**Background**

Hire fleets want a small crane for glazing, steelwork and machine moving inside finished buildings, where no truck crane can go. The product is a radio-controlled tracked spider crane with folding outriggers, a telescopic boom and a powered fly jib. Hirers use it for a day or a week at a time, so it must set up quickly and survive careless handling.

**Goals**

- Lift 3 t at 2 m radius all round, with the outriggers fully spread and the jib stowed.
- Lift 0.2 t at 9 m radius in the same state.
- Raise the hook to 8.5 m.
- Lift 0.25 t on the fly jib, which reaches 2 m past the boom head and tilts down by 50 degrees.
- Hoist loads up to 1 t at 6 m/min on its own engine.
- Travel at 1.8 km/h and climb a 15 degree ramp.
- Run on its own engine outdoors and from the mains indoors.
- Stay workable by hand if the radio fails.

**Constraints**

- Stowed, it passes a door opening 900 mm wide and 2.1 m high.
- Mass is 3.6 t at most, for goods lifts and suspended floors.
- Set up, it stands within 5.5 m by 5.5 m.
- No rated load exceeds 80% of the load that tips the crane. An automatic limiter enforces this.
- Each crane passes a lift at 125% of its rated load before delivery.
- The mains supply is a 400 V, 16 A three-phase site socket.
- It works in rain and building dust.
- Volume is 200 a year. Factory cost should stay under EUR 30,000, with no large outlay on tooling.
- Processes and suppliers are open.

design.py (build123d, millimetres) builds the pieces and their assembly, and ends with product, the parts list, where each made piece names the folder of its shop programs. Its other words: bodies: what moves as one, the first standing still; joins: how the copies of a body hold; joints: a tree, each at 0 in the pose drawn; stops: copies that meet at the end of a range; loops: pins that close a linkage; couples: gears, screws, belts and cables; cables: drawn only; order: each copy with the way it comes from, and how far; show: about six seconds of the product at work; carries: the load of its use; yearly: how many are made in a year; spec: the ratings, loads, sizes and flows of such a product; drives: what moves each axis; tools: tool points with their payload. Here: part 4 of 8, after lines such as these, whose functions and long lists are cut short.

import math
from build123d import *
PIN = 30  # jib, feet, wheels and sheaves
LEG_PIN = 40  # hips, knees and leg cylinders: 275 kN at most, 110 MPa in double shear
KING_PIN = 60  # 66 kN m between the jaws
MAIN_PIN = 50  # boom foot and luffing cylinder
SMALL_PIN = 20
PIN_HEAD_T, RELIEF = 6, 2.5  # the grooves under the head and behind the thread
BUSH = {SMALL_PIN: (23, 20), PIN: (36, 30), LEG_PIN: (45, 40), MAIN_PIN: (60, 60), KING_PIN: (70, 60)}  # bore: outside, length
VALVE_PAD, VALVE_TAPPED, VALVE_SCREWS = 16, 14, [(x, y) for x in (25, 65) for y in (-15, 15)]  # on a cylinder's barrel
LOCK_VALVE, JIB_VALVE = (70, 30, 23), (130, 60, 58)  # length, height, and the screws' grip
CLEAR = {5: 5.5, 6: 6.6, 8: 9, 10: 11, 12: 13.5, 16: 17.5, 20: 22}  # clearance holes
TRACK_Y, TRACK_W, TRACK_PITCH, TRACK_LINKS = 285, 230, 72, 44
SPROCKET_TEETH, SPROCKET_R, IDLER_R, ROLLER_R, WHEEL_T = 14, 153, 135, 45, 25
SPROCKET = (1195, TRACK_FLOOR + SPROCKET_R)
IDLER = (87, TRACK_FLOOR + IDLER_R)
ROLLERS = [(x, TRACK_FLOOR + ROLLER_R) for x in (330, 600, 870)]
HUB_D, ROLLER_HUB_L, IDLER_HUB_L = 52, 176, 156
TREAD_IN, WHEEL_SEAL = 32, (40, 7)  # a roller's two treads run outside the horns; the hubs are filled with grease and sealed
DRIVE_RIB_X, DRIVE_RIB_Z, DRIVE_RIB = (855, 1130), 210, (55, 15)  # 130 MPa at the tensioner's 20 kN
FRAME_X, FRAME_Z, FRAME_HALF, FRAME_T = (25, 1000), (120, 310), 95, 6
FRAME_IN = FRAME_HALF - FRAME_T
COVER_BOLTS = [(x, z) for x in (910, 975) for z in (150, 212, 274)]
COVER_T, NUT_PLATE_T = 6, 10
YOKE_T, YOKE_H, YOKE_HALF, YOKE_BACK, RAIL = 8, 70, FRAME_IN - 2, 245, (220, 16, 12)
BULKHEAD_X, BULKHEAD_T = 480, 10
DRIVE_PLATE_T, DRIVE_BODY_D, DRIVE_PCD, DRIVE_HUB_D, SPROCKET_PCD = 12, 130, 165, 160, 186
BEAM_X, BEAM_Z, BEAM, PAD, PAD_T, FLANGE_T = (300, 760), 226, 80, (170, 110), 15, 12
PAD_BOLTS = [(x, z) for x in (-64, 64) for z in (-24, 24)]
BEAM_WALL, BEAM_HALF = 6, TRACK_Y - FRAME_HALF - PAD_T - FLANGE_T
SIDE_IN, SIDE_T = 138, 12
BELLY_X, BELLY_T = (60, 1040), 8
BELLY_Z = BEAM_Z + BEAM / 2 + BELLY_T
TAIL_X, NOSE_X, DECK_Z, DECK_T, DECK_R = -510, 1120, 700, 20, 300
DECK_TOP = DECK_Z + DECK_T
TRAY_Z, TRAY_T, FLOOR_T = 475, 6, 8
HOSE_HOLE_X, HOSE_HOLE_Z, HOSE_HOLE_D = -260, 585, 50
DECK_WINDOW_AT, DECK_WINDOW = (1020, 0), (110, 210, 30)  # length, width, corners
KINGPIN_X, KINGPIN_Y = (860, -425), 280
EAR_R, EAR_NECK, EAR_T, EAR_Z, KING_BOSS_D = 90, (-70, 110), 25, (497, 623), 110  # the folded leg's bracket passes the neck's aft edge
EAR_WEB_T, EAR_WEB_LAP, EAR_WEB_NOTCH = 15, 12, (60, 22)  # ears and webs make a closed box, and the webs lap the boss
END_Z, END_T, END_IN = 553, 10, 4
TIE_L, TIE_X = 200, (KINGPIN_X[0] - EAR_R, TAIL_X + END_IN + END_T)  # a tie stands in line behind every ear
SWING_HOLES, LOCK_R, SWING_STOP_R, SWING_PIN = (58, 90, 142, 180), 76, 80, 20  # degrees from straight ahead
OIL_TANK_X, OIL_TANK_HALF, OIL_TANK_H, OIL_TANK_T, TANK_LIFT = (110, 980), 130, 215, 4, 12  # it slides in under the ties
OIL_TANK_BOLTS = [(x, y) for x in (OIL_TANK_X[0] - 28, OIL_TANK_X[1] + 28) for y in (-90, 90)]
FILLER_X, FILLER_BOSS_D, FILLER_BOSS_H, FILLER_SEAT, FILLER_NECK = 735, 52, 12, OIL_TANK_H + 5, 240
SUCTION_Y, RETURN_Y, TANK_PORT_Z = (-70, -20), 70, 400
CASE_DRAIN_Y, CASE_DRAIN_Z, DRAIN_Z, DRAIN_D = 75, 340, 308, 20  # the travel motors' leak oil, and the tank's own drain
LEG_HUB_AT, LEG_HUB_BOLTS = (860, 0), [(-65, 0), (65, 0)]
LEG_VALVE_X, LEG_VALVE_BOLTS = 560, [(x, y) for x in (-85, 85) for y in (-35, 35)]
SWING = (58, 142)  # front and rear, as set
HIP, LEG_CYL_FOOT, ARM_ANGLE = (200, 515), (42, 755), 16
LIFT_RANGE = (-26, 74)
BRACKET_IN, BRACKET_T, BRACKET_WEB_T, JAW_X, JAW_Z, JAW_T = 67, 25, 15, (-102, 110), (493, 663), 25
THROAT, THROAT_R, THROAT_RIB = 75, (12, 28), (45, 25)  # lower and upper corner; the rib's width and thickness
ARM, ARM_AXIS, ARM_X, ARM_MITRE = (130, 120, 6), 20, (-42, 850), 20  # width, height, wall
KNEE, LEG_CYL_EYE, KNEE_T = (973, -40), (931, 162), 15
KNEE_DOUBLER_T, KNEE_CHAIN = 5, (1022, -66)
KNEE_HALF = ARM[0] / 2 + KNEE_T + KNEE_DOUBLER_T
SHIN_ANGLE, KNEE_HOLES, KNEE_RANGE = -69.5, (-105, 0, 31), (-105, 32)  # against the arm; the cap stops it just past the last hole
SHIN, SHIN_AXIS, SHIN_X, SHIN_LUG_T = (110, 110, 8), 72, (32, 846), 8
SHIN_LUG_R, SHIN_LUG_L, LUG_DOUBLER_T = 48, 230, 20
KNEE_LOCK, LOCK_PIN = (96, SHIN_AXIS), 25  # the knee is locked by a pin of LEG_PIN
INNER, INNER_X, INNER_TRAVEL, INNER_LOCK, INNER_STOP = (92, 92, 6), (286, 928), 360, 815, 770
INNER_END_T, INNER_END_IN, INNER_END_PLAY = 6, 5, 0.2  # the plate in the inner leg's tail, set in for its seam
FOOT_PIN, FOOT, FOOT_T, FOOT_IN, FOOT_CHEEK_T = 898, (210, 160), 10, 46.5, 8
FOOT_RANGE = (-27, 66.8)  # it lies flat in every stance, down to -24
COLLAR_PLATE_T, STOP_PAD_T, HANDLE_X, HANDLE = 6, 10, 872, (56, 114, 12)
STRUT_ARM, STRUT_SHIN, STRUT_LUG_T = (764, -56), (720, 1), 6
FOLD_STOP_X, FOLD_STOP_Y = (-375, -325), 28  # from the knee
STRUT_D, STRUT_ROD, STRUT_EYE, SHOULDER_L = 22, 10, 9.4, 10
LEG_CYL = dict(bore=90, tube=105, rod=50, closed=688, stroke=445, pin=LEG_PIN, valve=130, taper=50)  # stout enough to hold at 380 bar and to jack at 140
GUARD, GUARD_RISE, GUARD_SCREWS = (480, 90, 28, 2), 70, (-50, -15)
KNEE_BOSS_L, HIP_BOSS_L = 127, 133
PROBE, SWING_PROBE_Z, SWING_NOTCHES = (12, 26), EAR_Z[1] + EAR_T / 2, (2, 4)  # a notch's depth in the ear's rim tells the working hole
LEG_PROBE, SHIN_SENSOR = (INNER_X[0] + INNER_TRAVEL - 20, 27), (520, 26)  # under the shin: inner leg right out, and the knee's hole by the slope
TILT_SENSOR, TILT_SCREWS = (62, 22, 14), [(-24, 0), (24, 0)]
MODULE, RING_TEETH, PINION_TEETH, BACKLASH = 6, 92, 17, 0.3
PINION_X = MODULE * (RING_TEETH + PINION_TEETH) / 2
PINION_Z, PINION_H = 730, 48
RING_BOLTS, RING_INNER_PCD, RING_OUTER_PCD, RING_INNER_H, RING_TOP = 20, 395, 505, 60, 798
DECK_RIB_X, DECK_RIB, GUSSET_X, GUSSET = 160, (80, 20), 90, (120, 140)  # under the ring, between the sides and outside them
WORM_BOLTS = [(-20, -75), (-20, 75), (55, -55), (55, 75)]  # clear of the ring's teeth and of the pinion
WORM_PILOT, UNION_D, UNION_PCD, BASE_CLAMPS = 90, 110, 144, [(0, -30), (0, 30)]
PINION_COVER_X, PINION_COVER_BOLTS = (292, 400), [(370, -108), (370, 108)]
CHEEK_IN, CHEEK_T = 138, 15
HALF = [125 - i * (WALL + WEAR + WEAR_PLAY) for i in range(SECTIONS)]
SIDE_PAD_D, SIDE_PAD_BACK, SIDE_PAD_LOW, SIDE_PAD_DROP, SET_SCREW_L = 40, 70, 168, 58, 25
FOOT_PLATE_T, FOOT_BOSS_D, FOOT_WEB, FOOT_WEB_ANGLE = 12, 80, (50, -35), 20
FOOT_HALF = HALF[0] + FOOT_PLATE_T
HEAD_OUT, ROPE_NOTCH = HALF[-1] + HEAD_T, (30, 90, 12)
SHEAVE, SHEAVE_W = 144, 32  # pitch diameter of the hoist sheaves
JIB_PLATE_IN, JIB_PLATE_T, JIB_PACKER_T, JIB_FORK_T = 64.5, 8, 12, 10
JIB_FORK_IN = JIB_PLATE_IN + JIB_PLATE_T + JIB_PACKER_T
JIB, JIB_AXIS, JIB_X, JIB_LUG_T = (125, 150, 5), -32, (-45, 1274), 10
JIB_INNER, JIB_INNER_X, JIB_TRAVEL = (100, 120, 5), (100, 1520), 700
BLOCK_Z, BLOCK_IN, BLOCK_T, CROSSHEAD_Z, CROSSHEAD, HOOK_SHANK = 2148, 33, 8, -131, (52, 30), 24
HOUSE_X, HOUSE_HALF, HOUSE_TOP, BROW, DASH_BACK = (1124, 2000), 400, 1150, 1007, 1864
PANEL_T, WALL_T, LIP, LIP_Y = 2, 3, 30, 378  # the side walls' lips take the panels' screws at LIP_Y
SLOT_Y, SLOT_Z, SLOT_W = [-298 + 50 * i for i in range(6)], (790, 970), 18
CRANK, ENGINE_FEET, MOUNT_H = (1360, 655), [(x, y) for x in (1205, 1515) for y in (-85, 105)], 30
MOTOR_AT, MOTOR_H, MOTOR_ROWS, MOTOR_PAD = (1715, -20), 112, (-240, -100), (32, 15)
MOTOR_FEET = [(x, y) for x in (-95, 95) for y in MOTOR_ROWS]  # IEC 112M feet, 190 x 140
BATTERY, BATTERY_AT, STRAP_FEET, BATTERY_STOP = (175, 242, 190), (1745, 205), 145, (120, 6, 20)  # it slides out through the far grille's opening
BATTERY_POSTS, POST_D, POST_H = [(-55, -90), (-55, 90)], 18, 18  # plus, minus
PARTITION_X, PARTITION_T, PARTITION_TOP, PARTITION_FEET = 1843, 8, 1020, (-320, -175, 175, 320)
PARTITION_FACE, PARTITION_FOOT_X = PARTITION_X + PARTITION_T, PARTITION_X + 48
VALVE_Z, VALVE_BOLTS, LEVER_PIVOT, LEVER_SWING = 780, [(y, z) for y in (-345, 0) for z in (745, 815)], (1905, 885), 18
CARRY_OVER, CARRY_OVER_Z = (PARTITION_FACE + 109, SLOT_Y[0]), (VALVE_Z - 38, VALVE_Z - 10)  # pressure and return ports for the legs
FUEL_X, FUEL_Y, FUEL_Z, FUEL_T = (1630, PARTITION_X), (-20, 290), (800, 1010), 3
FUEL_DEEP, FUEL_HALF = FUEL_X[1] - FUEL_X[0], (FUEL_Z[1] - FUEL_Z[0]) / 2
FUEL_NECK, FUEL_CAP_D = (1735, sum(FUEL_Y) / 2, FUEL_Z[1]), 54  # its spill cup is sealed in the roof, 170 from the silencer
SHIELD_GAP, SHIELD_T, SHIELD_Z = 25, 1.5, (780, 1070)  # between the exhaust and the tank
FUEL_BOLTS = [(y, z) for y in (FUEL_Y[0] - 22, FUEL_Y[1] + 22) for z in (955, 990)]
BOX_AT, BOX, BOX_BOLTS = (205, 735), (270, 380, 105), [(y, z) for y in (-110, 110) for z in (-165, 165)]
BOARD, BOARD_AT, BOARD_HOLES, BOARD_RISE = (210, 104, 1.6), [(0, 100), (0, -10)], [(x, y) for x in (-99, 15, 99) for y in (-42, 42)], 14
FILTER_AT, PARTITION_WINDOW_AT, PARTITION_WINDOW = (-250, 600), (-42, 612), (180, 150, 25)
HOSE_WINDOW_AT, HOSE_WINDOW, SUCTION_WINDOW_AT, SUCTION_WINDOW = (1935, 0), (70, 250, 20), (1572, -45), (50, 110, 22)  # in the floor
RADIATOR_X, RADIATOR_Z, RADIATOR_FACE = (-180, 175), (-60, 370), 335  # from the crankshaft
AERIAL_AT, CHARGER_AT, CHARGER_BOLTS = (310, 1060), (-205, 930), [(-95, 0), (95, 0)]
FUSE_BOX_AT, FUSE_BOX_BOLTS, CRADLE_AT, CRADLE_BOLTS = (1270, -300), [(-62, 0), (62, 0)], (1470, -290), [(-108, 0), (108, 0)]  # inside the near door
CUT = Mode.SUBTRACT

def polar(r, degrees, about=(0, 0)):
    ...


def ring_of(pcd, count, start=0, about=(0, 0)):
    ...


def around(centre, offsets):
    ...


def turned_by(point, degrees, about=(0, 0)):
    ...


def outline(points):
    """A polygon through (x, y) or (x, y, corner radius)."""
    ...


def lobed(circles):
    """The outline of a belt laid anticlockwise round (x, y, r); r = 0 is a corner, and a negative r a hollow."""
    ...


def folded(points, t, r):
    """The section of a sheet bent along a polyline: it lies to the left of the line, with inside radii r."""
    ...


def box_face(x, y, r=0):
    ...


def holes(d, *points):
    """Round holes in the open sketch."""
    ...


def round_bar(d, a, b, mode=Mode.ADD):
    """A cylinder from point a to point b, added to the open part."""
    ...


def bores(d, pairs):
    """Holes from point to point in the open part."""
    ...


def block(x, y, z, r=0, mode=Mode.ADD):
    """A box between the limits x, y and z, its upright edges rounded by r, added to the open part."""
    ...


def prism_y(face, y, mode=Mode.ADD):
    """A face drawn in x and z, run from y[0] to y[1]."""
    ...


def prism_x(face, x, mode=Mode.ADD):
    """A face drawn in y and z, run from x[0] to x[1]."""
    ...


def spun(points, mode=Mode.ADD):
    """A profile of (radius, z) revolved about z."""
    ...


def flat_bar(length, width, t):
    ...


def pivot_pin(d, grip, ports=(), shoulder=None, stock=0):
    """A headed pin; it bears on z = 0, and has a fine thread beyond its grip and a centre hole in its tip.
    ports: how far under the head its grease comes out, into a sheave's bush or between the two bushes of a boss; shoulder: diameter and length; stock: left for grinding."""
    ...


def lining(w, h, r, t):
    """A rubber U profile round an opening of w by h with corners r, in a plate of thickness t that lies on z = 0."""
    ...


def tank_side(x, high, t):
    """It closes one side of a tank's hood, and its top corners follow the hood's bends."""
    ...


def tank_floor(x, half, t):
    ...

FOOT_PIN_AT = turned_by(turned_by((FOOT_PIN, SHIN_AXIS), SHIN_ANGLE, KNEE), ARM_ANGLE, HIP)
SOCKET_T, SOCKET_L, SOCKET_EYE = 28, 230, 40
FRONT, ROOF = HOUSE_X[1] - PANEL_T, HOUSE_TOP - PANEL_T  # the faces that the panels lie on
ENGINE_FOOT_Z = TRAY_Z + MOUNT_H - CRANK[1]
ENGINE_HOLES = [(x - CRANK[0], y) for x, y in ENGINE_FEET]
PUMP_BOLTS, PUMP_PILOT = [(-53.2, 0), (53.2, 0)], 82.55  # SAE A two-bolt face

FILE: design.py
def make_diesel_engine():
    with BuildPart() as engine:  # the crankshaft lies along y
        block((-95, 95), (-115, 170), (-140, -60), 15)
        block((-115, 115), (-130, 190), (-60, 210), 12)
        block((-85, 85), (-120, 180), (210, 290), 10)
        block((-62, 62), (-110, 170), (290, 340), 22)
        round_bar(320, (0, -130, 0), (0, -180, 0))
        round_bar(170, (0, -180, 0), (0, -205, 0))
        round_bar(80, (150, -130, 75), (150, 40, 75))  # starter
        round_bar(110, (150, 90, 180), (150, 200, 180))  # alternator
        round_bar(110, (-135, -140, 300), (-135, 120, 300))  # air cleaner
        round_bar(105, (135, -110, 305), (135, 200, 305))  # silencer
        round_bar(40, (150, 180, 305), (200, 250, 290))
        round_bar(40, (200, 250, 305), (200, 250, -215))
        round_bar(60, (0, 185, 150), (0, 250, 150))
        round_bar(310, (0, 235, 150), (0, 280, 150))  # fan cowl
        block(RADIATOR_X, (RADIATOR_FACE - 60, RADIATOR_FACE), RADIATOR_Z, 8)  # radiator
        for x, y in ENGINE_HOLES:
            block(sorted((0.55 * x, 1.14 * x)), (y - 25, y + 25), (ENGINE_FOOT_Z, ENGINE_FOOT_Z + 12), 5)
        bores(CLEAR[10], [((x, y, ENGINE_FOOT_Z), (x, y, ENGINE_FOOT_Z + 12)) for x, y in ENGINE_HOLES])
        bores(10, [((x, -205, z), (x, -185, z)) for x, z in PUMP_BOLTS])
        round_bar(PUMP_PILOT + 0.05, (0, -205, 0), (0, -197, 0), CUT)
    return engine.part


def make_engine_mount():
    with BuildPart() as mount:
        spun([(5, 0), (25, 0), (25, 3), (22, MOUNT_H / 2), (25, MOUNT_H - 3), (25, MOUNT_H), (5, MOUNT_H), (5, MOUNT_H - 13), (0, MOUNT_H - 13), (0, 13), (5, 13)])
    return mount.part


def gear_pump(length):
    with BuildPart() as pump:
        extrude(lobed([(*PUMP_BOLTS[0], 13), (0, -5, 44), (*PUMP_BOLTS[1], 13), (0, 5, 44)]), amount=12)
        round_bar(PUMP_PILOT, (0, 0, -6), (0, 0, 0))
        block((-38, 38), (-58, 44), (12, length), 18)
        bores(CLEAR[10], [((x, y, 0), (x, y, 12)) for x, y in PUMP_BOLTS])
    return pump.part


def make_engine_pump():
    return gear_pump(105)


def make_motor_pump():
    return gear_pump(95)


MOTOR_FACE = -5


def make_mains_motor():
    with BuildPart() as motor:  # the shaft lies along y
        prism_y(outline([polar(108 if k % 4 < 2 else 94, 5 * k) for k in range(72)]), (-275, -55))
        round_bar(216, (0, -355, 0), (0, -275, 0))
        round_bar(190, (0, -55, 0), (0, -30, 0))
        round_bar(140, (0, -30, 0), (0, MOTOR_FACE, 0))
        block((-55, 55), (-190, -80), (85, 165), 8)
        for s in (-1, 1):
            block(sorted((s * 45, s * 113)), (-262, -78), (-MOTOR_H, 12 - MOTOR_H), 6)
            block(sorted((s * 45, s * 70)), (-262, -78), (-MOTOR_H, -60))
        bores(CLEAR[12], [((x, y, -MOTOR_H), (x, y, 12 - MOTOR_H)) for x, y in MOTOR_FEET])
        bores(10, [((x, MOTOR_FACE, z), (x, MOTOR_FACE - 20, z)) for x, z in PUMP_BOLTS])
        round_bar(PUMP_PILOT + 0.05, (0, MOTOR_FACE, 0), (0, MOTOR_FACE - 8, 0), CUT)
    return motor.part


def make_battery():
    with BuildPart() as battery:
        block((-BATTERY[0] / 2, BATTERY[0] / 2), (-BATTERY[1] / 2, BATTERY[1] / 2), (0, BATTERY[2]), 6)
        chamfer(battery.faces().sort_by(Axis.Z)[-1].edges(), 3)
        for x, y in BATTERY_POSTS:
            round_bar(POST_D, (x, y, BATTERY[2]), (x, y, BATTERY[2] + POST_H))
    return battery.part


def make_battery_fuse():
    with BuildPart() as clamp:
        block((-16, 16), (-16, 60), (1, POST_H + 4), 5)
        round_bar(POST_D, (0, 0, 0), (0, 0, POST_H), CUT)
    return clamp.part


def make_battery_clamp():
    half, t = BATTERY[1] / 2 + 3.2, 3
    with BuildPart() as clamp:
        prism_x(folded([(STRAP_FEET + 12, t), (half, t), (half, BATTERY[2] + t), (half - 45, BATTERY[2] + t)], t, t), (-25, 25))
        round_bar(CLEAR[8], (0, STRAP_FEET, 0), (0, STRAP_FEET, t), CUT)
    return clamp.part


def make_battery_stop():
    return flat_bar(*BATTERY_STOP)


FILTER_BOLTS = [(-22, 50), (22, 50)]


def make_partition():
    x0, x1, (w, h, r) = PARTITION_X - 1, PARTITION_FACE + 1, PARTITION_WINDOW
    with BuildPart() as plate:
        prism_y(folded([(PARTITION_X, PARTITION_TOP), (PARTITION_X, TRAY_Z), (PARTITION_X + 70, TRAY_Z)], PARTITION_T, 15), (-358, 358))
        prism_x(box_face((-145, 145), (TRAY_Z - 20, TRAY_Z + 32), 8), (x0, x0 + 80), CUT)  # it stands on two feet
        prism_x(Pos(*PARTITION_WINDOW_AT) * box_face((-w / 2, w / 2), (-h / 2, h / 2), r), (x0, x1), CUT)
        bores(8, [((PARTITION_FOOT_X, y, TRAY_Z), (PARTITION_FOOT_X, y, TRAY_Z + PARTITION_T)) for y in PARTITION_FEET])
        bores(8, [((x0, y, z), (x1, y, z)) for y, z in VALVE_BOLTS + FUEL_BOLTS + around(FILTER_AT, FILTER_BOLTS)])
        bores(6, [((x0, y, z), (x1, y, z)) for y, z in around(BOX_AT, BOX_BOLTS) + around(CHARGER_AT, CHARGER_BOLTS)])
    return plate.part


def make_partition_trim():
    return lining(*PARTITION_WINDOW, PARTITION_T)


def make_fuel_tank_side():
    return tank_side(FUEL_Y, FUEL_DEEP, FUEL_T)


def make_fuel_tank_floor():
    return tank_floor(FUEL_Y, FUEL_HALF, FUEL_T)


FUEL_PORT = FUEL_NECK[1], PARTITION_X - FUEL_NECK[0]


def make_fuel_tank_hood():
    (x0, x1), t, deep, half = FUEL_Y, FUEL_T, FUEL_DEEP, FUEL_HALF
    with BuildPart() as hood:  # 12 L; x runs across the crane, and z away from the partition
        prism_y(folded([(x1 + 36, t), (x1, t), (x1, deep), (x0, deep), (x0, t), (x0 - 36, t)], t, t), (-half, half))
        bores(CLEAR[8], [((x, sum(FUEL_Z) / 2 - z, 0), (x, sum(FUEL_Z) / 2 - z, t)) for x, z in FUEL_BOLTS])
    return hood.part


def make_fuel_tank_top():
    with BuildPart() as top:
        add(make_fuel_tank_side())
        round_bar(38.4, (*FUEL_PORT, 0), (*FUEL_PORT, FUEL_T), CUT)
    return top.part


def make_fuel_filler():
    r, top = FUEL_CAP_D / 2, HOUSE_TOP + 2 - FUEL_NECK[2]
    with BuildPart() as filler:
        spun([(16, -FUEL_T), (19, -FUEL_T), (19, 0), (24, 0), (24, 3), (19, 3), (19, top - 32), (r, top - 24), (r, top), (r - 2, top), (r - 2, top - 12), (0, top - 12), (0, top - 20), (16, top - 20)])
        block((-20, 20), (-4, 4), (top - 12, top), 2)  # the cap's grip
    return filler.part


def make_filler_grommet():
    return lining(FUEL_CAP_D + 6, FUEL_CAP_D + 6, FUEL_CAP_D / 2 + 3, PANEL_T)


def make_heat_shield():
    (x0, x1), t, middle = FUEL_Y, SHIELD_T, sum(FUEL_Z) / 2
    lap, face = FUEL_DEEP - 25, FUEL_DEEP + SHIELD_GAP + t
    with BuildPart() as shield:
        prism_y(folded([(x1 + t, lap), (x1 + t, face), (x0 - t, face), (x0 - t, lap)], t, t), (middle - SHIELD_Z[1], middle - SHIELD_Z[0]))
    return shield.part


def make_return_filter():
    with BuildPart() as unit:
        block((-42, 42), (30, 70), (0, 8), 5)
        block((-42, 42), (0, 40), (0, 88), 5)
        round_bar(80, (0, 0, 46), (0, -95, 46))
        bores(CLEAR[8], [((x, y, 0), (x, y, 8)) for x, y in FILTER_BOLTS])
    return unit.part


LEVER_D = 10


def make_valve_bank():
    x, z = LEVER_PIVOT
    fan = [polar(60, s * LEVER_SWING, polar(LEVER_D / 2 + 0.05, s * (90 + LEVER_SWING), LEVER_PIVOT)) for s in (-1, 1)]
    root = [polar(LEVER_D / 2 + 0.05, s * (90 + LEVER_SWING), LEVER_PIVOT) for s in (1, -1)]
    with BuildPart() as bank:
        block((PARTITION_FACE, PARTITION_FACE + 14), (VALVE_BOLTS[0][0] - 12, VALVE_BOLTS[-1][0] + 12), (VALVE_Z - 50, VALVE_Z + 50))
        block((PARTITION_FACE, PARTITION_FACE + 95), (SLOT_Y[0] - 30, SLOT_Y[-1] + 30), (VALVE_Z - 55, VALVE_Z + 55), 5)
        block((CARRY_OVER[0] - 20, CARRY_OVER[0] + 14), (CARRY_OVER[1] - 30, CARRY_OVER[1]), (VALVE_Z - 55, VALVE_Z + 8))
        for y in SLOT_Y:
            block((x - 26, x + 26), (y - 18, y + 18), (VALVE_Z + 55, z + 24), 5)
            round_bar(40, (PARTITION_FACE + 28, y, VALVE_Z - 55), (PARTITION_FACE + 28, y, VALVE_Z - 85))
            prism_y(outline(fan + root), (y - 6, y + 6), CUT)
        bores(28.2, [((x, y - 8.1, z), (x, y + 8.1, z)) for y in SLOT_Y])
        bores(CLEAR[8], [((PARTITION_FACE, y, z), (PARTITION_FACE + 14, y, z)) for y, z in VALVE_BOLTS])
    return bank.part


def make_valve_lever():
    with BuildPart() as lever:  # along z from its pivot
        spun([(0, 0), (LEVER_D / 2, 0), (LEVER_D / 2, 125), (7, 125), (8.5, 185, 5), (0, 185)])
        round_bar(28, (0, -8, 0), (0, 8, 0))
    return lever.part


BOX_LID_SCREWS = [(x, y) for x in (-BOX[0] / 2 + 9, BOX[0] / 2 - 9) for y in (-BOX[1] / 2 + 9, BOX[1] / 2 - 9)]
BOX_POSTS = [p for at in BOARD_AT for p in around(at, BOARD_HOLES)]
RADIO_AT, CONTACTOR_AT, UNIT_SCREWS = (-50, -120), (55, -120), [(-40, 0), (40, 0)]
BOX_GLANDS, GLAND_RISE = (-75, -25, 25, 75), 55


def make_control_box():
    w, h, deep = BOX[0] / 2, BOX[1] / 2, BOX[2]
    units = around(RADIO_AT, UNIT_SCREWS) + around(CONTACTOR_AT, UNIT_SCREWS)
    with BuildPart() as box:
        block((-w, w), (-h, h), (0, deep), 8)
        block((3 - w, w - 3), (3 - h, h - 3), (3, deep), 5, CUT)
        add([Solid.make_cylinder(7.5, deep, Plane((x, y, 0))) for x, y in BOX_LID_SCREWS] + [Solid.make_cylinder(3.5, BOARD_RISE, Plane((x, y, 0))) for x, y in BOX_POSTS]
            + [Solid.make_cylinder(6, BOARD_RISE, Plane((x, y, 0))) for x, y in units])
        bores(3, [((x, y, BOARD_RISE), (x, y, BOARD_RISE - 9)) for x, y in BOX_POSTS])
        bores(4, [((x, y, BOARD_RISE), (x, y, BOARD_RISE - 10)) for x, y in units])
        bores(5, [((x, y, deep), (x, y, deep - 14)) for x, y in BOX_LID_SCREWS])
        bores(CLEAR[6], [((x, y, 0), (x, y, 3)) for x, y in BOX_BOLTS])
        add([Solid.make_cylinder(22, 6, Plane((x, s * h, GLAND_RISE), z_dir=(0, s, 0))) for x in BOX_GLANDS for s in (-1, 1)])
        bores(36, [((x, s * (h - 4), GLAND_RISE), (x, s * (h + 6), GLAND_RISE)) for x in BOX_GLANDS for s in (-1, 1)])
    return box.part


def make_control_box_lid():
    with BuildPart() as lid:
        with BuildSketch():
            RectangleRounded(*BOX[:2], 8)
            holes(CLEAR[5], *BOX_LID_SCREWS)
        extrude(amount=4)
    return lid.part


def flanged_unit(size, screws=UNIT_SCREWS, hole=4.5):
    reach = screws[-1][0] + hole + 3.5
    with BuildPart() as unit:
        block((-reach, reach), (-10, 10), (0, 3), 4)
        block((-size[0] / 2, size[0] / 2), (-size[1] / 2, size[1] / 2), (0, size[2]), 4)
        bores(hole, [((x, y, 0), (x, y, 3)) for x, y in screws])
    return unit.part


def make_charger():
    return flanged_unit((170, 110, 62), CHARGER_BOLTS, CLEAR[6])


def make_fuse_box():
    return flanged_unit((100, 70, 55), FUSE_BOX_BOLTS, CLEAR[6])


def make_leg_sensor_hub():
    return flanged_unit((100, 50, 30), LEG_HUB_BOLTS, CLEAR[8])


def make_transmitter_cradle():
    with BuildPart() as cradle:
        add(flanged_unit((190, 110, 30), CRADLE_BOLTS, CLEAR[6]))
        block((-90, 90), (-50, 50), (6, 30), 12, CUT)
    return cradle.part


def make_transmitter():
    with BuildPart() as unit:
        block((-90, 90), (-50, 50), (6, 70), 12)
        for x in range(-65, 66, 26):  # paddles
            block((x - 5, x + 5), (10, 24), (70, 98), 3)
        round_bar(30, (0, -26, 70), (0, -26, 90))  # stop button
        for x in (-55, 55):  # mode and start
            round_bar(16, (x, -26, 70), (x, -26, 84))
    return unit.part


def make_radio_receiver():
    return flanged_unit((64, 70, 36))


def make_contactor():
    return flanged_unit((56, 70, 80))


def make_driver_board():
    with BuildPart() as board:
        with BuildSketch():
            Rectangle(*BOARD[:2])
            holes(3.2, *BOARD_HOLES)
        extrude(amount=BOARD[2])
    return board.part


# ======== Pins: diameter, grip, grease ports and shoulder

HOIST_Y = -SHEAVE_W / 2 - 0.2  # the reeved sheave of the head
HEAD_SHEAVE_Y = HOIST_Y, -HOIST_Y, HALF[-1] + HOIST_Y  # the second serves four falls, and the third is spare
JIB_SHEAVE_Y = JIB_INNER[0] / 2 + HOIST_Y
PINS = {
    "Hip pin": (LEG_PIN, 2 * (BRACKET_IN + BRACKET_T), [BRACKET_IN + BRACKET_T]),
    "Knee pin": (LEG_PIN, 2 * KNEE_HALF, [KNEE_HALF]),
    "Leg eye pin": (LEG_PIN, ARM[0] + 2 * KNEE_T, [ARM[0] / 2 + KNEE_T]),
    "Foot pin": (PIN, 2 * (FOOT_IN + FOOT_CHEEK_T)),
    "Kingpin": (KING_PIN, JAW_Z[1] - JAW_Z[0] + 2 * JAW_T, [JAW_T + BUSH[KING_PIN][1] + 8]),
    "Column pin": (MAIN_PIN, 2 * (CHEEK_IN + CHEEK_T), [CHEEK_T + BUSH[MAIN_PIN][1] + 8]),
    "Luffing pin": (MAIN_PIN, 2 * FOOT_HALF, [FOOT_PLATE_T + BUSH[MAIN_PIN][1] + 8]),
    "Roller pin": (SMALL_PIN, 2 * FOOT_HALF),
    "Head pin": (PIN, 2 * HEAD_OUT, [HEAD_OUT - y for y in HEAD_SHEAVE_Y]),
    "Socket pin": (PIN, 2 * HEAD_OUT + SOCKET_T + 1, [], (SOCKET_EYE - 4, SOCKET_T + 1)),
    "Block pin": (PIN, 2 * (BLOCK_IN + BLOCK_T), [BLOCK_IN + BLOCK_T + y for y in (HOIST_Y, -HOIST_Y)]),
    "Fork pin": (PIN, 2 * (JIB_FORK_IN + JIB_FORK_T), [JIB_FORK_IN]),
    "Guide pin": (PIN, 2 * (JIB_FORK_IN + JIB_FORK_T)),
    "Jib pin": (PIN, JIB[0] + 2 * JIB_LUG_T, [JIB[0] / 2]),
    "Jib head pin": (PIN, JIB_INNER[0] + 2 * JIB_LUG_T, [JIB_INNER[0] / 2 + JIB_LUG_T + JIB_SHEAVE_Y]),
}


def make_hip_pin():
    return pivot_pin(*PINS["Hip pin"])


def make_knee_pin():
    return pivot_pin(*PINS["Knee pin"])


def make_leg_eye_pin():
    return pivot_pin(*PINS["Leg eye pin"])


def make_foot_pin():
    return pivot_pin(*PINS["Foot pin"])


def make_kingpin():
    return pivot_pin(*PINS["Kingpin"])


def make_column_pin():
    return pivot_pin(*PINS["Column pin"])


def make_luffing_pin():
    return pivot_pin(*PINS["Luffing pin"])


def make_roller_pin():
    return pivot_pin(*PINS["Roller pin"])


def make_head_pin():
    return pivot_pin(*PINS["Head pin"])


def make_socket_pin():
    return pivot_pin(*PINS["Socket pin"])


def make_block_pin():
    return pivot_pin(*PINS["Block pin"])


def make_fork_pin():
    return pivot_pin(*PINS["Fork pin"])


def make_guide_pin():
    return pivot_pin(*PINS["Guide pin"])


def make_jib_pin():
    return pivot_pin(*PINS["Jib pin"])


def make_jib_head_pin():
    return pivot_pin(*PINS["Jib head pin"])


# ======== Where each copy sits, what it is joined to, and when it goes in

FORE, AFT, FAR, NEAR, UP, DOWN = (1, 0, 0), (-1, 0, 0), (0, 1, 0), (0, -1, 0), (0, 0, 1), (0, 0, -1)
SIDES = [FAR, NEAR]
CRANE = Rot(0, 0, -90)  # the control end faces -y
HERE = Location()
places, bodies, joins, joints, stops, loops, couples, drives, cables = {}, {"chassis": []}, [], [], [], [], [], [], []


def point(frame, p):
    return list((frame * Pos(*p)).position)


def heading(frame, way):
    return [round(v, 12) for v in ((frame * Pos(*way)).position - frame.position).normalized()]


def shift(frame, move):
    return [round(v, 3) for v in (frame * Pos(*move)).position - frame.position]


def xz(p, y=0):
    return p[0], y, p[1]


def tilted(at, angle):
    """A frame on a pin at (x, z), raised by angle."""
    return Pos(*xz(at)) * Rot(0, -angle, 0)


def facing(p, way):
    """The piece's origin at p, its z along way."""
    return Plane(p, z_dir=way).location


def upright(y, at=(0, 0)):
    """A plate drawn in x and z, with its thickness from y toward -y."""
    return Pos(*xz(at, y)) * Rot(90, 0, 0)


def cheeks(inner, t, at=(0, 0)):
    return [upright(inner + t, at), upright(-inner, at)]


def both_ends(z):
    return [Pos(0, 0, z), Rot(180, 0, 0) * Pos(0, 0, z)]


def across(x, y=0, z=0):
    """A plate drawn in y and z, with its thickness from x toward +x."""
    return Plane((x, y, z), x_dir=FAR, z_dir=FORE).location


def join(how, copies, others):
    joins.extend([a, b, how] for a in copies for b in others)


def join_pairs(how, copies, others):
    joins.extend([a, b, how] for a, b in zip(copies, others))


def joint(name, kind, on, moves, frame, at=(0, 0, 0), axis=NEAR, **words):
    joints.append({"name": name, "type": kind, "on": on, "moves": moves, "at": point(frame, at), "axis": heading(frame, axis), **words})


class Unit:
    """Pieces that are put together in one frame, in the order of the calls."""

    def __init__(self, name, frame, body):
        self.name, self.frame, self.body, self.steps, self.copies = name, frame, body, [], []

    def place(self, piece, spot, body=None):
        places.setdefault(piece, []).append(self.frame * spot)
        copy = f"{piece}-{len(places[piece])}"
        bodies.setdefault(body or self.body, []).append(copy)
        self.copies.append(copy)
        return copy

    def step(self, copies, way, travel, **words):
        self.steps.append({"put": copies, **({"from": heading(self.frame, way), "travel": travel} if self.steps and way else {}), **words})

    def reroute(self, *moves):
        """The last step's way in takes several straight moves, given from its place outward."""
        self.steps[-1] = {"put": self.steps[-1]["put"], "path": [shift(self.frame, move) for move in moves]}

    def put(self, piece, spots, way=None, travel=120, weld=(), body=None, **words):
        """Copies at the spots. Each comes in along its way (its own z, if none is given), and is welded to the copies named."""
        spots = spots if isinstance(spots, list) else [spots]
        ways = way if isinstance(way, list) else [tuple(way or heading(spot, UP)) for spot in spots]
        copies = [self.place(piece, spot, body) for spot in spots]
        if not self.steps and len(copies) > 1:
            self.step(copies[:1], None, 0)
            ways = [None, *ways[1:]]
        for w in dict.fromkeys(w for w in ways if w):
            self.step([c for c, cw in zip(copies, ways) if cw == w], w, travel, **words)
        join("weld", copies, weld)
        return copies

    def bought(self, parts, way=UP, travel=200):
        """The parts (piece, spot, body) of one bought unit, in one step."""
        copies = [self.place(*part) for part in parts]
        self.step(copies, way, travel)
        return copies

    def take(self, unit, way, travel, **words):
        self.steps.append({"group": unit.name, "steps": unit.steps})
        first = len(self.steps) == 1
        self.steps.append({"put": ["@" + unit.name], **({} if first else {"from": heading(self.frame, way), "travel": travel}), **words})
        self.copies += unit.copies

    def screws(self, piece, points, way, body=None):
        # Screws that have no lock nut go in with medium threadlocker
        return self.put(piece, [facing(p, way) for p in points], way, int(piece.rpartition("x")[2]) + 3, body=body)

    def pin(self, piece, centre, head=NEAR, body=None):
        """A headed pin with its grip centred on the point, the ring nut that draws it tight, and its grease nipple."""
        d, grip = PINS[piece][:2]
        spot = facing(Vector(centre) + Vector(head) * grip / 2, head)
        self.put(piece, spot, head, grip + 20, body=body)
        self.put(f"Ring nut M{d}", spot * Pos(0, 0, -grip) * Rot(180, 0, 0), tuple(-v for v in head), 20, body=body)
        if any(PINS[piece][2:3]):
            self.put("Grease nipple", spot * Pos(0, 0, PIN_HEAD_T), head, 10, body=body)

    def clinch(self, d, sheet, points, way):
        """Nuts pressed into the back of a sheet, which faces along way."""
        join("press", self.put(f"Clinch nut M{d}", [facing(p, way) for p in points], way, 8), sheet)

    def wind(self, piece, spot, body=None):
        copy = self.place(piece, spot, body)
        self.step([copy], None, 0, in_place="wound")
        return copy

    def set_screws(self, points, way, proud):
        """Screws whose tips stand at the points, each locked by a nut on the face that lies proud of there."""
        out = lambda by: [Vector(p) + Vector(way) * by for p in points]
        self.put("Jam nut M16", [facing(p, way) for p in out(proud)], way, 15)
        self.screws(f"Bolt M16x{SET_SCREW_L}", out(SET_SCREW_L), way)

    def probe(self, face, way, wall):
        """An inductive sensor whose face lies at the point, locked by its nut on the wall's outside."""
        self.put("Inductive sensor", facing(face, way), way, wall + 5)
        self.put("Sensor nut", facing(Vector(face) + Vector(way) * wall, way), way, PROBE[1])

    def screwed(self, piece, spot, screw, points, rise, body=None):
        """A unit, and the screws at its points (x, y), which bear rise above its foot."""
        self.put(piece, spot, None, 40, body=body)
        self.screws(screw, [point(spot, (x, y, rise)) for x, y in points], tuple(heading(spot, UP)), body)

    def tilt_sensor(self, spot):
        self.screwed("Tilt sensor", spot, "Cap screw M5x20", TILT_SCREWS, TILT_SENSOR[2])

    def bushes(self, bore, boss, spot, length):
        """A bush pressed into each end of a boss."""
        out = length / 2 - BUSH[bore][1] / 2 - 1
        join("press", self.put(f"Bush {bore}", [spot * Pos(0, 0, out), spot * Rot(180, 0, 0) * Pos(0, 0, out)], None, BUSH[bore][1] + 5), boss)

    def ram(self, name, pieces, foot, eye, on, to, way, travel):
        """A cylinder or strut (barrel, rod) between two pins at (x, z), and the joints that let it follow them."""
        spot, length = tilted(foot, math.degrees(math.atan2(eye[1] - foot[1], eye[0] - foot[0]))), math.dist(foot, eye)
        copies = self.bought([(pieces[0], spot, name + " barrel"), (pieces[1], spot * Pos(length, 0, 0), name + " rod")], way, travel)
        joint(name + " foot", "hinge", on, name + " barrel", self.frame * spot)
        joint(name + " stroke", "slide", name + " barrel", name + " rod", self.frame * spot, (length, 0, 0), FORE)
        loops.append({"between": [name + " rod", to], "at": point(self.frame, xz(eye)), "axis": heading(self.frame, NEAR)})
        return copies, spot, length


def drive(name, by, rated, peak, speed):
    drives.append({"joint": name, "by": by, "rated": rated, "peak": peak, "speed": speed, "brake": True})


def sheave(name, on, frame, spot):
    """A hoist sheave with its bush, free on its pin."""
    unit = Unit(name, frame * spot, name)
    wheel = unit.put("Hoist sheave", HERE)
    join("press", unit.put("Sheave bush", HERE, UP, 40), wheel)
    joint(name, "hinge", on, name, frame * spot, axis=UP)
    return unit


crane = Unit("crane", CRANE, "chassis")

def weld_chassis():
    unit = Unit("chassis frame", CRANE, "chassis")
    belly = unit.put("Chassis belly", Pos(0, 0, BELLY_Z - BELLY_T))
    sides = unit.put("Chassis side", cheeks(SIDE_IN, SIDE_T), SIDES, weld=belly)
    ties = unit.put("Ear tie", [Pos(x, 0, EAR_Z[0]) for x in TIE_X], UP, 240, weld=sides)
    unit.put("Tail floor", Pos(TIE_X[1] + TIE_L, 0, EAR_Z[0]), UP, 240, weld=sides + ties[1:])
    unit.put("Ear tie", [Pos(x, 0, EAR_Z[1]) for x in TIE_X], UP, weld=sides)
    unit.put("Chassis end", [across(TAIL_X + END_IN), across(NOSE_X - END_IN - END_T)], [AFT, FORE], weld=sides)
    ribs = unit.put("Deck rib", [across(x - DECK_RIB[1] / 2) for x in (-DECK_RIB_X, DECK_RIB_X)], UP, weld=sides)
    deck = unit.put("Chassis deck", Pos(0, 0, DECK_Z), UP, weld=sides + ribs)
    for side, turn, way in zip(sides, (0, 180), SIDES):
        unit.put("Deck gusset", [Rot(0, 0, turn) * across(x - SIDE_T / 2) for x in (-GUSSET_X, GUSSET_X)], way, 160, weld=[side, *deck])
    unit.put("Ring guard", Pos(0, 0, DECK_TOP), UP, weld=deck)
    for x in BEAM_X:
        beam = unit.put("Cross beam", Pos(x, 0, BEAM_Z) * Rot(0, 0, 90), DOWN, weld=belly)
        unit.put("Beam flange", cheeks(BEAM_HALF, FLANGE_T, (x, BEAM_Z)), SIDES, weld=beam)
    bosses = []
    for x in KINGPIN_X:
        for side, s in zip(sides, (1, -1)):
            flat = lambda z: Pos(x, s * KINGPIN_Y, z + EAR_T * (s < 0)) * Rot(90 - 90 * s, 0, 0)
            lower = unit.put("Lower ear", flat(EAR_Z[0]), (0, s, 0), weld=[side])
            webs = unit.put("Ear web", [Pos(x, s * KINGPIN_Y, 0) * Rot(0, 0, 90 * s) * spot for spot in cheeks(KING_BOSS_D / 2, EAR_WEB_T)], (0, s, 0), 250, weld=[side, *lower])  # bevelled, and welded through
            upper = unit.put("Upper ear", flat(EAR_Z[1]), (0, s, 0), 250, weld=[side, *webs])
            spot = Pos(x, s * KINGPIN_Y, sum(JAW_Z) / 2)
            bosses.append((unit.put("Kingpin boss", spot, UP, 175, weld=lower + upper + webs), spot))
    floor = unit.put("Tray floor", Pos(0, 0, TRAY_Z - FLOOR_T), UP, 300, weld=sides)
    unit.put("Motor pad", [Pos(MOTOR_AT[0] + x, MOTOR_AT[1], TRAY_Z) for x, _ in MOTOR_FEET[::2]], UP, weld=floor)
    skirts = unit.put("Tray skirt", cheeks(HOUSE_HALF - TRAY_T, TRAY_T), SIDES, weld=floor)
    unit.put("Tray band", across(HOUSE_X[1] - TRAY_T), FORE, weld=floor + skirts)
    unit.put("Sill", across(FRONT - TRAY_T), UP, weld=floor)
    unit.put("Battery stop", [Pos(BATTERY_AT[0] + s * (BATTERY[0] + BATTERY_STOP[1] + 0.4) / 2, BATTERY_AT[1] - BATTERY_STOP[0] / 2, TRAY_Z) * Rot(0, 0, 90) for s in (-1, 1)], UP, weld=floor)
    for boss, spot in bosses:
        unit.bushes(KING_PIN, boss, spot, JAW_Z[1] - JAW_Z[0])
    crane.take(unit, UP, 0)
    crane.wind("Deck trim", Pos(*DECK_WINDOW_AT, DECK_Z))
    crane.wind("Hose window trim", Pos(*HOSE_WINDOW_AT, TRAY_Z - FLOOR_T))
    crane.wind("Suction window trim", Pos(*SUCTION_WINDOW_AT, TRAY_Z - FLOOR_T))
    for spot in cheeks(SIDE_IN, SIDE_T, (HOSE_HOLE_X, HOSE_HOLE_Z)):
        crane.wind("Hose hole trim", spot)


def track_wheel(name, frame, at, wheel, treads, hub, length):
    unit = Unit(name, frame * facing(xz(at), FAR), name)
    boss = unit.put(hub, HERE)
    unit.put(wheel, treads, weld=boss)
    seat = length / 2 - WHEEL_SEAL[1] - 1
    unit.bushes(PIN, boss, HERE, 2 * seat)
    join("press", unit.put("Wheel seal", both_ends(seat), None, 12), boss)
    joint(name, "hinge", "chassis", name, frame, xz(at), FAR)
    return unit


def fit_track(name, s):
    frame, out, inboard = CRANE * Pos(0, s * TRACK_Y, 0), (0, s, 0), (0, -s, 0)
    outer = lambda y, t, at=(0, 0): upright(s * y + t * (s > 0), at)  # a plate from y outboard
    unit = Unit(name + " track unit", frame, "chassis")
    channel = unit.put("Track frame far half", HERE)
    channel += unit.put("Track frame near half", HERE, NEAR, weld=channel[:])
    unit.put("Track bulkhead", across(BULKHEAD_X), DOWN, 150, weld=channel)
    for y, half in zip((1, -1), channel):
        unit.put("Yoke rail", [Pos(FRAME_X[0] + 10, y * (FRAME_IN - RAIL[1] / 2), IDLER[1] + z) for z in (YOKE_H / 2 + 1, -YOKE_H / 2 - 1 - RAIL[2])], AFT, 240, weld=[half])
    inner_half = [channel[s > 0]]
    unit.put("Frame pad", [outer(-FRAME_HALF - PAD_T, PAD_T, (x, BEAM_Z)) for x in BEAM_X], inboard, weld=inner_half)
    unit.put("Cover nut plate", outer(FRAME_IN - NUT_PLATE_T, NUT_PLATE_T), inboard, 30, weld=[channel[s < 0]])
    unit.put("Track bulkhead", across(FRAME_X[1] - BULKHEAD_T), FORE, 30, weld=channel)
    plate = unit.put("Drive plate", outer(-FRAME_HALF - DRIVE_PLATE_T, DRIVE_PLATE_T), inboard, weld=inner_half)
    unit.put("Drive rib", Pos(0, -s * FRAME_HALF, DRIVE_RIB_Z + DRIVE_RIB[1] * (s > 0)) * Rot(90 + 90 * s, 0, 0), inboard, weld=inner_half + plate)
    front = Unit(name + " idler set", frame, "chassis")
    bridge = front.put("Yoke bridge", across(YOKE_BACK, 0, IDLER[1]))
    arms = front.put("Yoke arm", cheeks(YOKE_HALF - YOKE_T, YOKE_T, IDLER), SIDES, weld=bridge)
    front.put("Track tensioner", facing((YOKE_BACK + YOKE_T, 0, IDLER[1]), FORE), FORE)
    front.screws("Bolt M16x30", [(YOKE_BACK, 0, IDLER[1])], AFT)
    idler = track_wheel(name + " idler", frame, IDLER, "Idler wheel", Pos(0, 0, -WHEEL_T / 2), "Idler hub", IDLER_HUB_L)
    front.take(idler, AFT, 200)
    join("press", front.put("Idler shaft", facing(xz(IDLER), FAR), FAR, 190), arms[:1])
    unit.take(front, AFT, 470)
    unit.screws("Bolt M16x30", [(BULKHEAD_X + BULKHEAD_T, 0, IDLER[1])], FORE)
    for k, at in enumerate(ROLLERS, 1):
        roller = track_wheel(f"{name} roller {k}", frame, at, "Roller wheel", both_ends(TREAD_IN), "Roller hub", ROLLER_HUB_L)
        roller.put("Wheel shaft", HERE, UP, 190, body="chassis")
        unit.take(roller, DOWN, 100)
    for y in (-1, 1):
        unit.screws("Bolt M12x25", [xz(at, y * FRAME_HALF) for at in ROLLERS], (0, y, 0))
    axle, body = Plane(xz(SPROCKET, -s * FRAME_HALF), x_dir=FORE, z_dir=out).location, name + " sprocket"
    motor = unit.bought([("Travel motor", axle), ("Travel hub", axle, body)], out, 360)
    unit.screws("Cap screw M12x25", [xz(p, -s * (FRAME_HALF + DRIVE_PLATE_T)) for p in ring_of(DRIVE_PCD, 6, 0, SPROCKET)], inboard)
    sprocket = unit.put("Sprocket", upright(WHEEL_T / 2, SPROCKET), out, 130, body=body)
    unit.screws("Cap screw M10x40", [xz(p, s * WHEEL_T / 2) for p in ring_of(SPROCKET_PCD, 8, 0, SPROCKET)], out, body)
    unit.put("Drive cover", outer(FRAME_HALF, COVER_T), out)
    unit.screws("Bolt M10x22", [xz(p, s * (FRAME_HALF + COVER_T)) for p in COVER_BOLTS], out)
    crane.take(unit, out, 400)
    crane.screws("Bolt M12x25", [(x + dx, s * BEAM_HALF, BEAM_Z + dz) for x in BEAM_X for dx, dz in PAD_BOLTS], inboard)
    belt = crane.wind("Rubber track", Pos(0, s * TRACK_Y, 0))
    joint(body, "hinge", "chassis", body, frame, xz(SPROCKET), FAR)
    couples.append({"follows": name + " idler", "drive": body, "between": [idler.copies[1], sprocket[0]], "belt": belt})
    drive(body, motor, 1100, 1250, 205)


def fit_oil_tank():
    unit = Unit("oil tank", CRANE * Pos(0, 0, BELLY_Z), "chassis")
    hood = unit.put("Oil tank hood", HERE)
    sides = unit.put("Oil tank side", cheeks(OIL_TANK_HALF - OIL_TANK_T, OIL_TANK_T), SIDES, weld=hood)
    unit.put("Oil tank floor", Pos(0, 0, TANK_LIFT), DOWN, weld=hood + sides)
    unit.put("Tank fitting", [facing((OIL_TANK_X[1], y, TANK_PORT_Z - BELLY_Z), FORE) for y in (*SUCTION_Y, RETURN_Y)], FORE, 15, weld=hood)
    unit.put("Tank foot bar", [Pos(x, 0, OIL_TANK_T) for x, _ in OIL_TANK_BOLTS[::2]], UP, 20, weld=hood)
    unit.put("Leak oil port", [facing((OIL_TANK_X[1], y, CASE_DRAIN_Z - BELLY_Z), FORE) for y in (-CASE_DRAIN_Y, CASE_DRAIN_Y)], FORE, 15, weld=hood)
    unit.put("Drain valve", facing((OIL_TANK_X[0], 0, DRAIN_Z - BELLY_Z), AFT), AFT, 15, weld=hood)
    unit.put("Filler boss", Pos(FILLER_X, 0, FILLER_SEAT - FILLER_BOSS_H), UP, weld=hood)
    crane.take(unit, AFT, 1600)
    crane.screws("Bolt M8x20", [(x, y, BELLY_Z - BELLY_T) for x, y in OIL_TANK_BOLTS], DOWN)
    crane.put("Oil filler", Pos(FILLER_X, 0, BELLY_Z + FILLER_SEAT), UP, FILLER_NECK + 30)


def fit_slew_gear():
    under = Pos(PINION_X, 0, DECK_Z)
    motor = crane.bought([("Slew drive", under), ("Slew drive shaft", under, "slew pinion")], None)
    crane.reroute((0, 0, -285), (-1150, 0, 0))
    crane.screws("Bolt M12x40", [(x, y, DECK_TOP) for x, y in around((PINION_X, 0), WORM_BOLTS)], UP)
    on_deck = Pos(0, 0, DECK_TOP)
    crane.bought([("Rotary union", on_deck), ("Rotary union rotor", on_deck, "column")], UP, 230)
    crane.screws("Bolt M10x30", [(x, y, DECK_TOP + 12) for x, y in ring_of(UNION_PCD, 4, 45)], UP)
    ring = crane.bought([("Slew ring inner", on_deck), ("Slew ring gear", on_deck, "column")], UP, 120)
    crane.screws("Bolt M16x80", [(x, y, DECK_TOP + RING_INNER_H) for x, y in ring_of(RING_INNER_PCD, RING_BOLTS)], UP)
    pinion = crane.put("Slew pinion", Pos(PINION_X, 0, PINION_Z), UP, 80, body="slew pinion")
    crane.put("Pinion washer", Pos(PINION_X, 0, PINION_Z + PINION_H), UP, 30, body="slew pinion")
    crane.screws("Bolt M12x25", [(PINION_X, 0, PINION_Z + PINION_H + 5)], UP, "slew pinion")
    fit_oil_tank()
    crane.put("Pinion cover", on_deck, UP)
    crane.screws("Bolt M8x16", [(x, y, DECK_TOP + 2) for x, y in PINION_COVER_BOLTS], UP)
    crane.put("Leg valve bank", Pos(LEG_VALVE_X, 0, DECK_TOP), UP)
    crane.screws("Cap screw M8x35", [(x, y, DECK_TOP + 20) for x, y in around((LEG_VALVE_X, 0), LEG_VALVE_BOLTS)], UP)
    crane.screwed("Leg sensor hub", Pos(*LEG_HUB_AT, DECK_TOP), "Bolt M8x16", LEG_HUB_BOLTS, 3)
    joint("slew", "hinge", "chassis", "column", CRANE, (0, 0, RING_TOP), UP)
    joint("slew pinion", "hinge", "chassis", "slew pinion", CRANE, (PINION_X, 0, PINION_Z), UP)
    couples.append({"follows": "slew pinion", "drive": "slew", "ratio": -RING_TEETH / PINION_TEETH, "between": [pinion[0], ring[1]]})
    drive("slew", motor, 4000, 4600, 7.2)


LEGS = {f"{end} {side}": CRANE * Pos(x, s * KINGPIN_Y, 0) * Rot(0, 0, s * swing)
        for end, x, swing in zip(("front", "rear"), KINGPIN_X, SWING) for side, s in (("far", 1), ("near", -1))}


def fit_leg(name, frame, number):
    s, swing = (1 if "far" in name else -1), SWING["rear" in name]
    arm_frame = frame * tilted(HIP, ARM_ANGLE)
    shin_frame = arm_frame * tilted(KNEE, SHIN_ANGLE)
    bracket, arm, shin = Unit(name + " bracket", frame, name + " bracket"), Unit(name + " arm", arm_frame, name + " arm"), Unit(name + " shin", shin_frame, name + " shin")
    inner, foot = Unit(name + " inner leg", shin_frame, name + " inner leg"), Unit(name + " foot", frame * Pos(FOOT_PIN_AT[0], 0, 0), name + " foot")
    site = Unit(name + " site", frame, bracket.body)
    site.steps = crane.steps

    web = bracket.put("Bracket web", across(EAR_R + 3))
    jaws = bracket.put("Lower jaw", Pos(0, 0, JAW_Z[0] - JAW_T), DOWN, weld=web) + bracket.put("Upper jaw", Pos(0, 0, JAW_Z[1]), UP, weld=web)
    sides = bracket.put("Bracket cheek", cheeks(BRACKET_IN, BRACKET_T), SIDES, weld=web + jaws)
    join_pairs("weld", bracket.put("Throat rib", cheeks(BRACKET_IN + BRACKET_T, THROAT_RIB[1]), SIDES), sides)  # all round, with a bevelled seam along the throat
    bracket.probe((EAR_R + 1, 0, SWING_PROBE_Z), FORE, BRACKET_WEB_T + 2)
    site.take(bracket, FORE, 220)
    site.pin("Kingpin", (0, 0, sum(JAW_Z) / 2), UP)
    stop = site.screws("Cap screw M16x45", [(SWING_STOP_R, 0, JAW_Z[0] - JAW_T)], DOWN)
    swing_pin = site.put("Swing lock pin", Pos(-LOCK_R, 0, JAW_Z[1] + JAW_T), UP, 90, body=name + " swing pin")

    tube = arm.put("Leg arm", Pos(0, 0, ARM_AXIS))
    boss = arm.put("Hip boss", facing((0, 0, 0), FAR), FAR, 140, weld=tube)
    plates = arm.put("Knee plate", cheeks(ARM[0] / 2, KNEE_T), SIDES, weld=tube)
    join_pairs("weld", arm.put("Knee doubler", cheeks(ARM[0] / 2 + KNEE_T, KNEE_DOUBLER_T), SIDES), plates)
    cap = arm.put("Knee cap", HERE, FORE, 150, weld=plates)
    arm.put("Strut lug", upright(SHOULDER_L / 2 + STRUT_LUG_T, STRUT_ARM), DOWN, weld=tube)
    fold_stop = arm.put("Fold stop", upright(-FOLD_STOP_Y), DOWN, weld=tube)
    arm.bushes(LEG_PIN, boss, facing((0, 0, 0), FAR), HIP_BOSS_L)
    site.take(arm, FORE, 200)
    site.pin("Hip pin", xz(HIP), (0, s, 0))

    under = SHIN_AXIS - SHIN[1] / 2
    outer = shin.put("Shin", Pos(0, 0, SHIN_AXIS))
    lugs = shin.put("Shin lug", cheeks(SHIN[0] / 2, SHIN_LUG_T), SIDES, weld=outer)
    doublers = shin.put("Lug doubler", cheeks(SHIN[0] / 2 - LUG_DOUBLER_T, LUG_DOUBLER_T), DOWN, 160, weld=outer)
    join_pairs("weld", doublers, lugs)
    boss = shin.put("Knee boss", facing((0, 0, 0), FAR), FAR, 140, weld=lugs + doublers)
    shin.put("Shin doubler", cheeks(SHIN[0] / 2, COLLAR_PLATE_T, (INNER_LOCK, SHIN_AXIS)), SIDES, weld=outer)
    shin.put("Strut lug", upright(SHOULDER_L / 2 + STRUT_LUG_T, STRUT_SHIN), DOWN, weld=outer)
    shin.put("Stop pad", Pos(INNER_STOP, 0, under - STOP_PAD_T), DOWN, weld=outer)
    shin.bushes(LEG_PIN, boss, facing((0, 0, 0), FAR), KNEE_BOSS_L)
    shin.probe((*LEG_PROBE, under + SHIN[2] - 0.5), DOWN, SHIN[2] - 0.5)
    shin.tilt_sensor(Pos(*SHIN_SENSOR, under) * Rot(180, 0, 0))
    slider = inner.put("Inner leg", Pos(0, 0, SHIN_AXIS))
    inner.put("Inner leg end", across(INNER_X[0] + INNER_END_IN, 0, SHIN_AXIS), AFT, weld=slider)
    handle = inner.put("Leg handle", Pos(HANDLE_X, 0, SHIN_AXIS + INNER[1] / 2), UP, weld=slider)
    shin.take(inner, FORE, 600)
    end_stop = shin.screws("Cap screw M10x25", [(INNER_STOP, 0, under - STOP_PAD_T)], DOWN)
    leg_pin = shin.put("Leg lock pin", facing((INNER_LOCK, -SHIN[0] / 2 - COLLAR_PLATE_T, SHIN_AXIS), NEAR), NEAR, 150, body=name + " leg pin")
    sole = foot.put("Foot plate", HERE)
    ribs = foot.put("Foot rib", cheeks(FOOT_IN, FOOT_CHEEK_T), UP, weld=sole)
    shin.take(foot, (*xz(polar(1, -90 - SHIN_ANGLE - ARM_ANGLE)),), 120)
    shin.pin("Foot pin", (FOOT_PIN, 0, SHIN_AXIS), body=foot.body)
    site.take(shin, xz(polar(1, SHIN_ANGLE + ARM_ANGLE)), 250)
    in_leg = lambda p: turned_by(p, ARM_ANGLE, HIP)
    site.pin("Knee pin", xz(in_leg(KNEE)), body=arm.body)
    lock = in_leg(turned_by(KNEE_LOCK, SHIN_ANGLE, KNEE))
    knee_pin = site.put("Knee lock pin", facing(xz(lock, -KNEE_HALF), NEAR), NEAR, 195, body=name + " knee lock")
    site.screws("Button screw M6x12", [xz(in_leg(KNEE_CHAIN), -KNEE_HALF)], NEAR, arm.body)

    ends = in_leg(STRUT_ARM), in_leg(turned_by(STRUT_SHIN, SHIN_ANGLE, KNEE))
    site.ram(name + " strut", ("Gas strut", "Gas strut rod"), *ends, arm.body, shin.body, xz(polar(1, -125)), 150)
    for end, body in zip(ends, (arm.body, shin.body)):
        site.put("Shoulder screw", facing(xz(end, -SHOULDER_L / 2), NEAR), NEAR, 25, body=body)
    cylinder, spot, length = site.ram(name + " cylinder", ("Leg cylinder", "Leg cylinder rod"), LEG_CYL_FOOT, in_leg(LEG_CYL_EYE), bracket.body, arm.body, UP, 200)
    site.pin("Hip pin", xz(LEG_CYL_FOOT), (0, s, 0))
    site.pin("Leg eye pin", xz(in_leg(LEG_CYL_EYE)), body=arm.body)
    site.screwed("Leg lock valve", spot * Pos(LEG_CYL["valve"], 0, LEG_CYL["tube"] / 2 + VALVE_PAD), "Cap screw M8x35", VALVE_SCREWS, LOCK_VALVE[2], name + " cylinder barrel")
    guard = spot * Pos(length, 0, GUARD_RISE)
    site.put("Rod guard", guard, body=name + " cylinder rod")
    site.put("Button screw M6x12", [guard * Pos(x, 0, GUARD[3]) for x in GUARD_SCREWS], None, 15, body=name + " cylinder rod")

    ears = f"Upper ear-{number}", f"Lower ear-{number}"
    limits = [SWING_HOLES[0] - swing, SWING_HOLES[-1] - swing]
    folded_up = {name + " lift": LIFT_RANGE[1], name + " knee lock": 192, name + " knee": KNEE_RANGE[0]} if "front" in name else {}
    joint(name + " swing", "hinge", "chassis", bracket.body, frame, (0, 0, sum(JAW_Z) / 2), (0, 0, s), range=limits, holds_by=[swing_pin[0], ears[0]], after={name + " swing pin": 87, **folded_up})
    joint(name + " lift", "hinge", bracket.body, arm.body, arm_frame, range=list(LIFT_RANGE))
    joint(name + " knee", "hinge", arm.body, shin.body, shin_frame, range=list(KNEE_RANGE), holds_by=[knee_pin[0], lugs[0]], after={name + " lift": 45, name + " knee lock": 192})
    joint(name + " slide", "slide", shin.body, inner.body, shin_frame, (INNER_LOCK, 0, SHIN_AXIS), FORE, range=[0, INNER_TRAVEL], holds_by=[leg_pin[0], slider[0]], after={name + " lift": 20, name + " leg pin": 145})
    joint(name + " foot", "hinge", inner.body, foot.body, shin_frame, (FOOT_PIN, 0, SHIN_AXIS), range=list(FOOT_RANGE), holds_by="load", after={name + " lift": 20})  # it hangs free, and the ground sets it
    joint(name + " swing pin", "slide", bracket.body, name + " swing pin", frame, (-LOCK_R, 0, JAW_Z[1]), UP, range=[0, 87], comes_out=True)
    joint(name + " knee lock", "slide", arm.body, name + " knee lock", frame, xz(lock), NEAR, range=[0, 192], comes_out=True)
    joint(name + " leg pin", "slide", shin.body, name + " leg pin", shin_frame, (INNER_LOCK, 0, SHIN_AXIS), NEAR, range=[0, 145], comes_out=True)
    stops.extend({"joint": name + " swing", "at": at, "between": [stop[0], ears[1]]} for at in limits)
    stops.extend({"joint": name + " knee", "at": at, "between": pair} for at, pair in zip(KNEE_RANGE, (fold_stop + outer, cap + outer)))
    stops.extend({"joint": name + " foot", "at": at, "between": pair} for at, pair in zip(FOOT_RANGE, (ribs[:1] + outer, sole + handle)))
    stops.extend({"joint": name + " slide", "at": at, "between": [end_stop[0], slider[0]]} for at in (0, INNER_TRAVEL))
    drive(name + " lift", cylinder, 30000, 33000, 8)
    return frame * spot
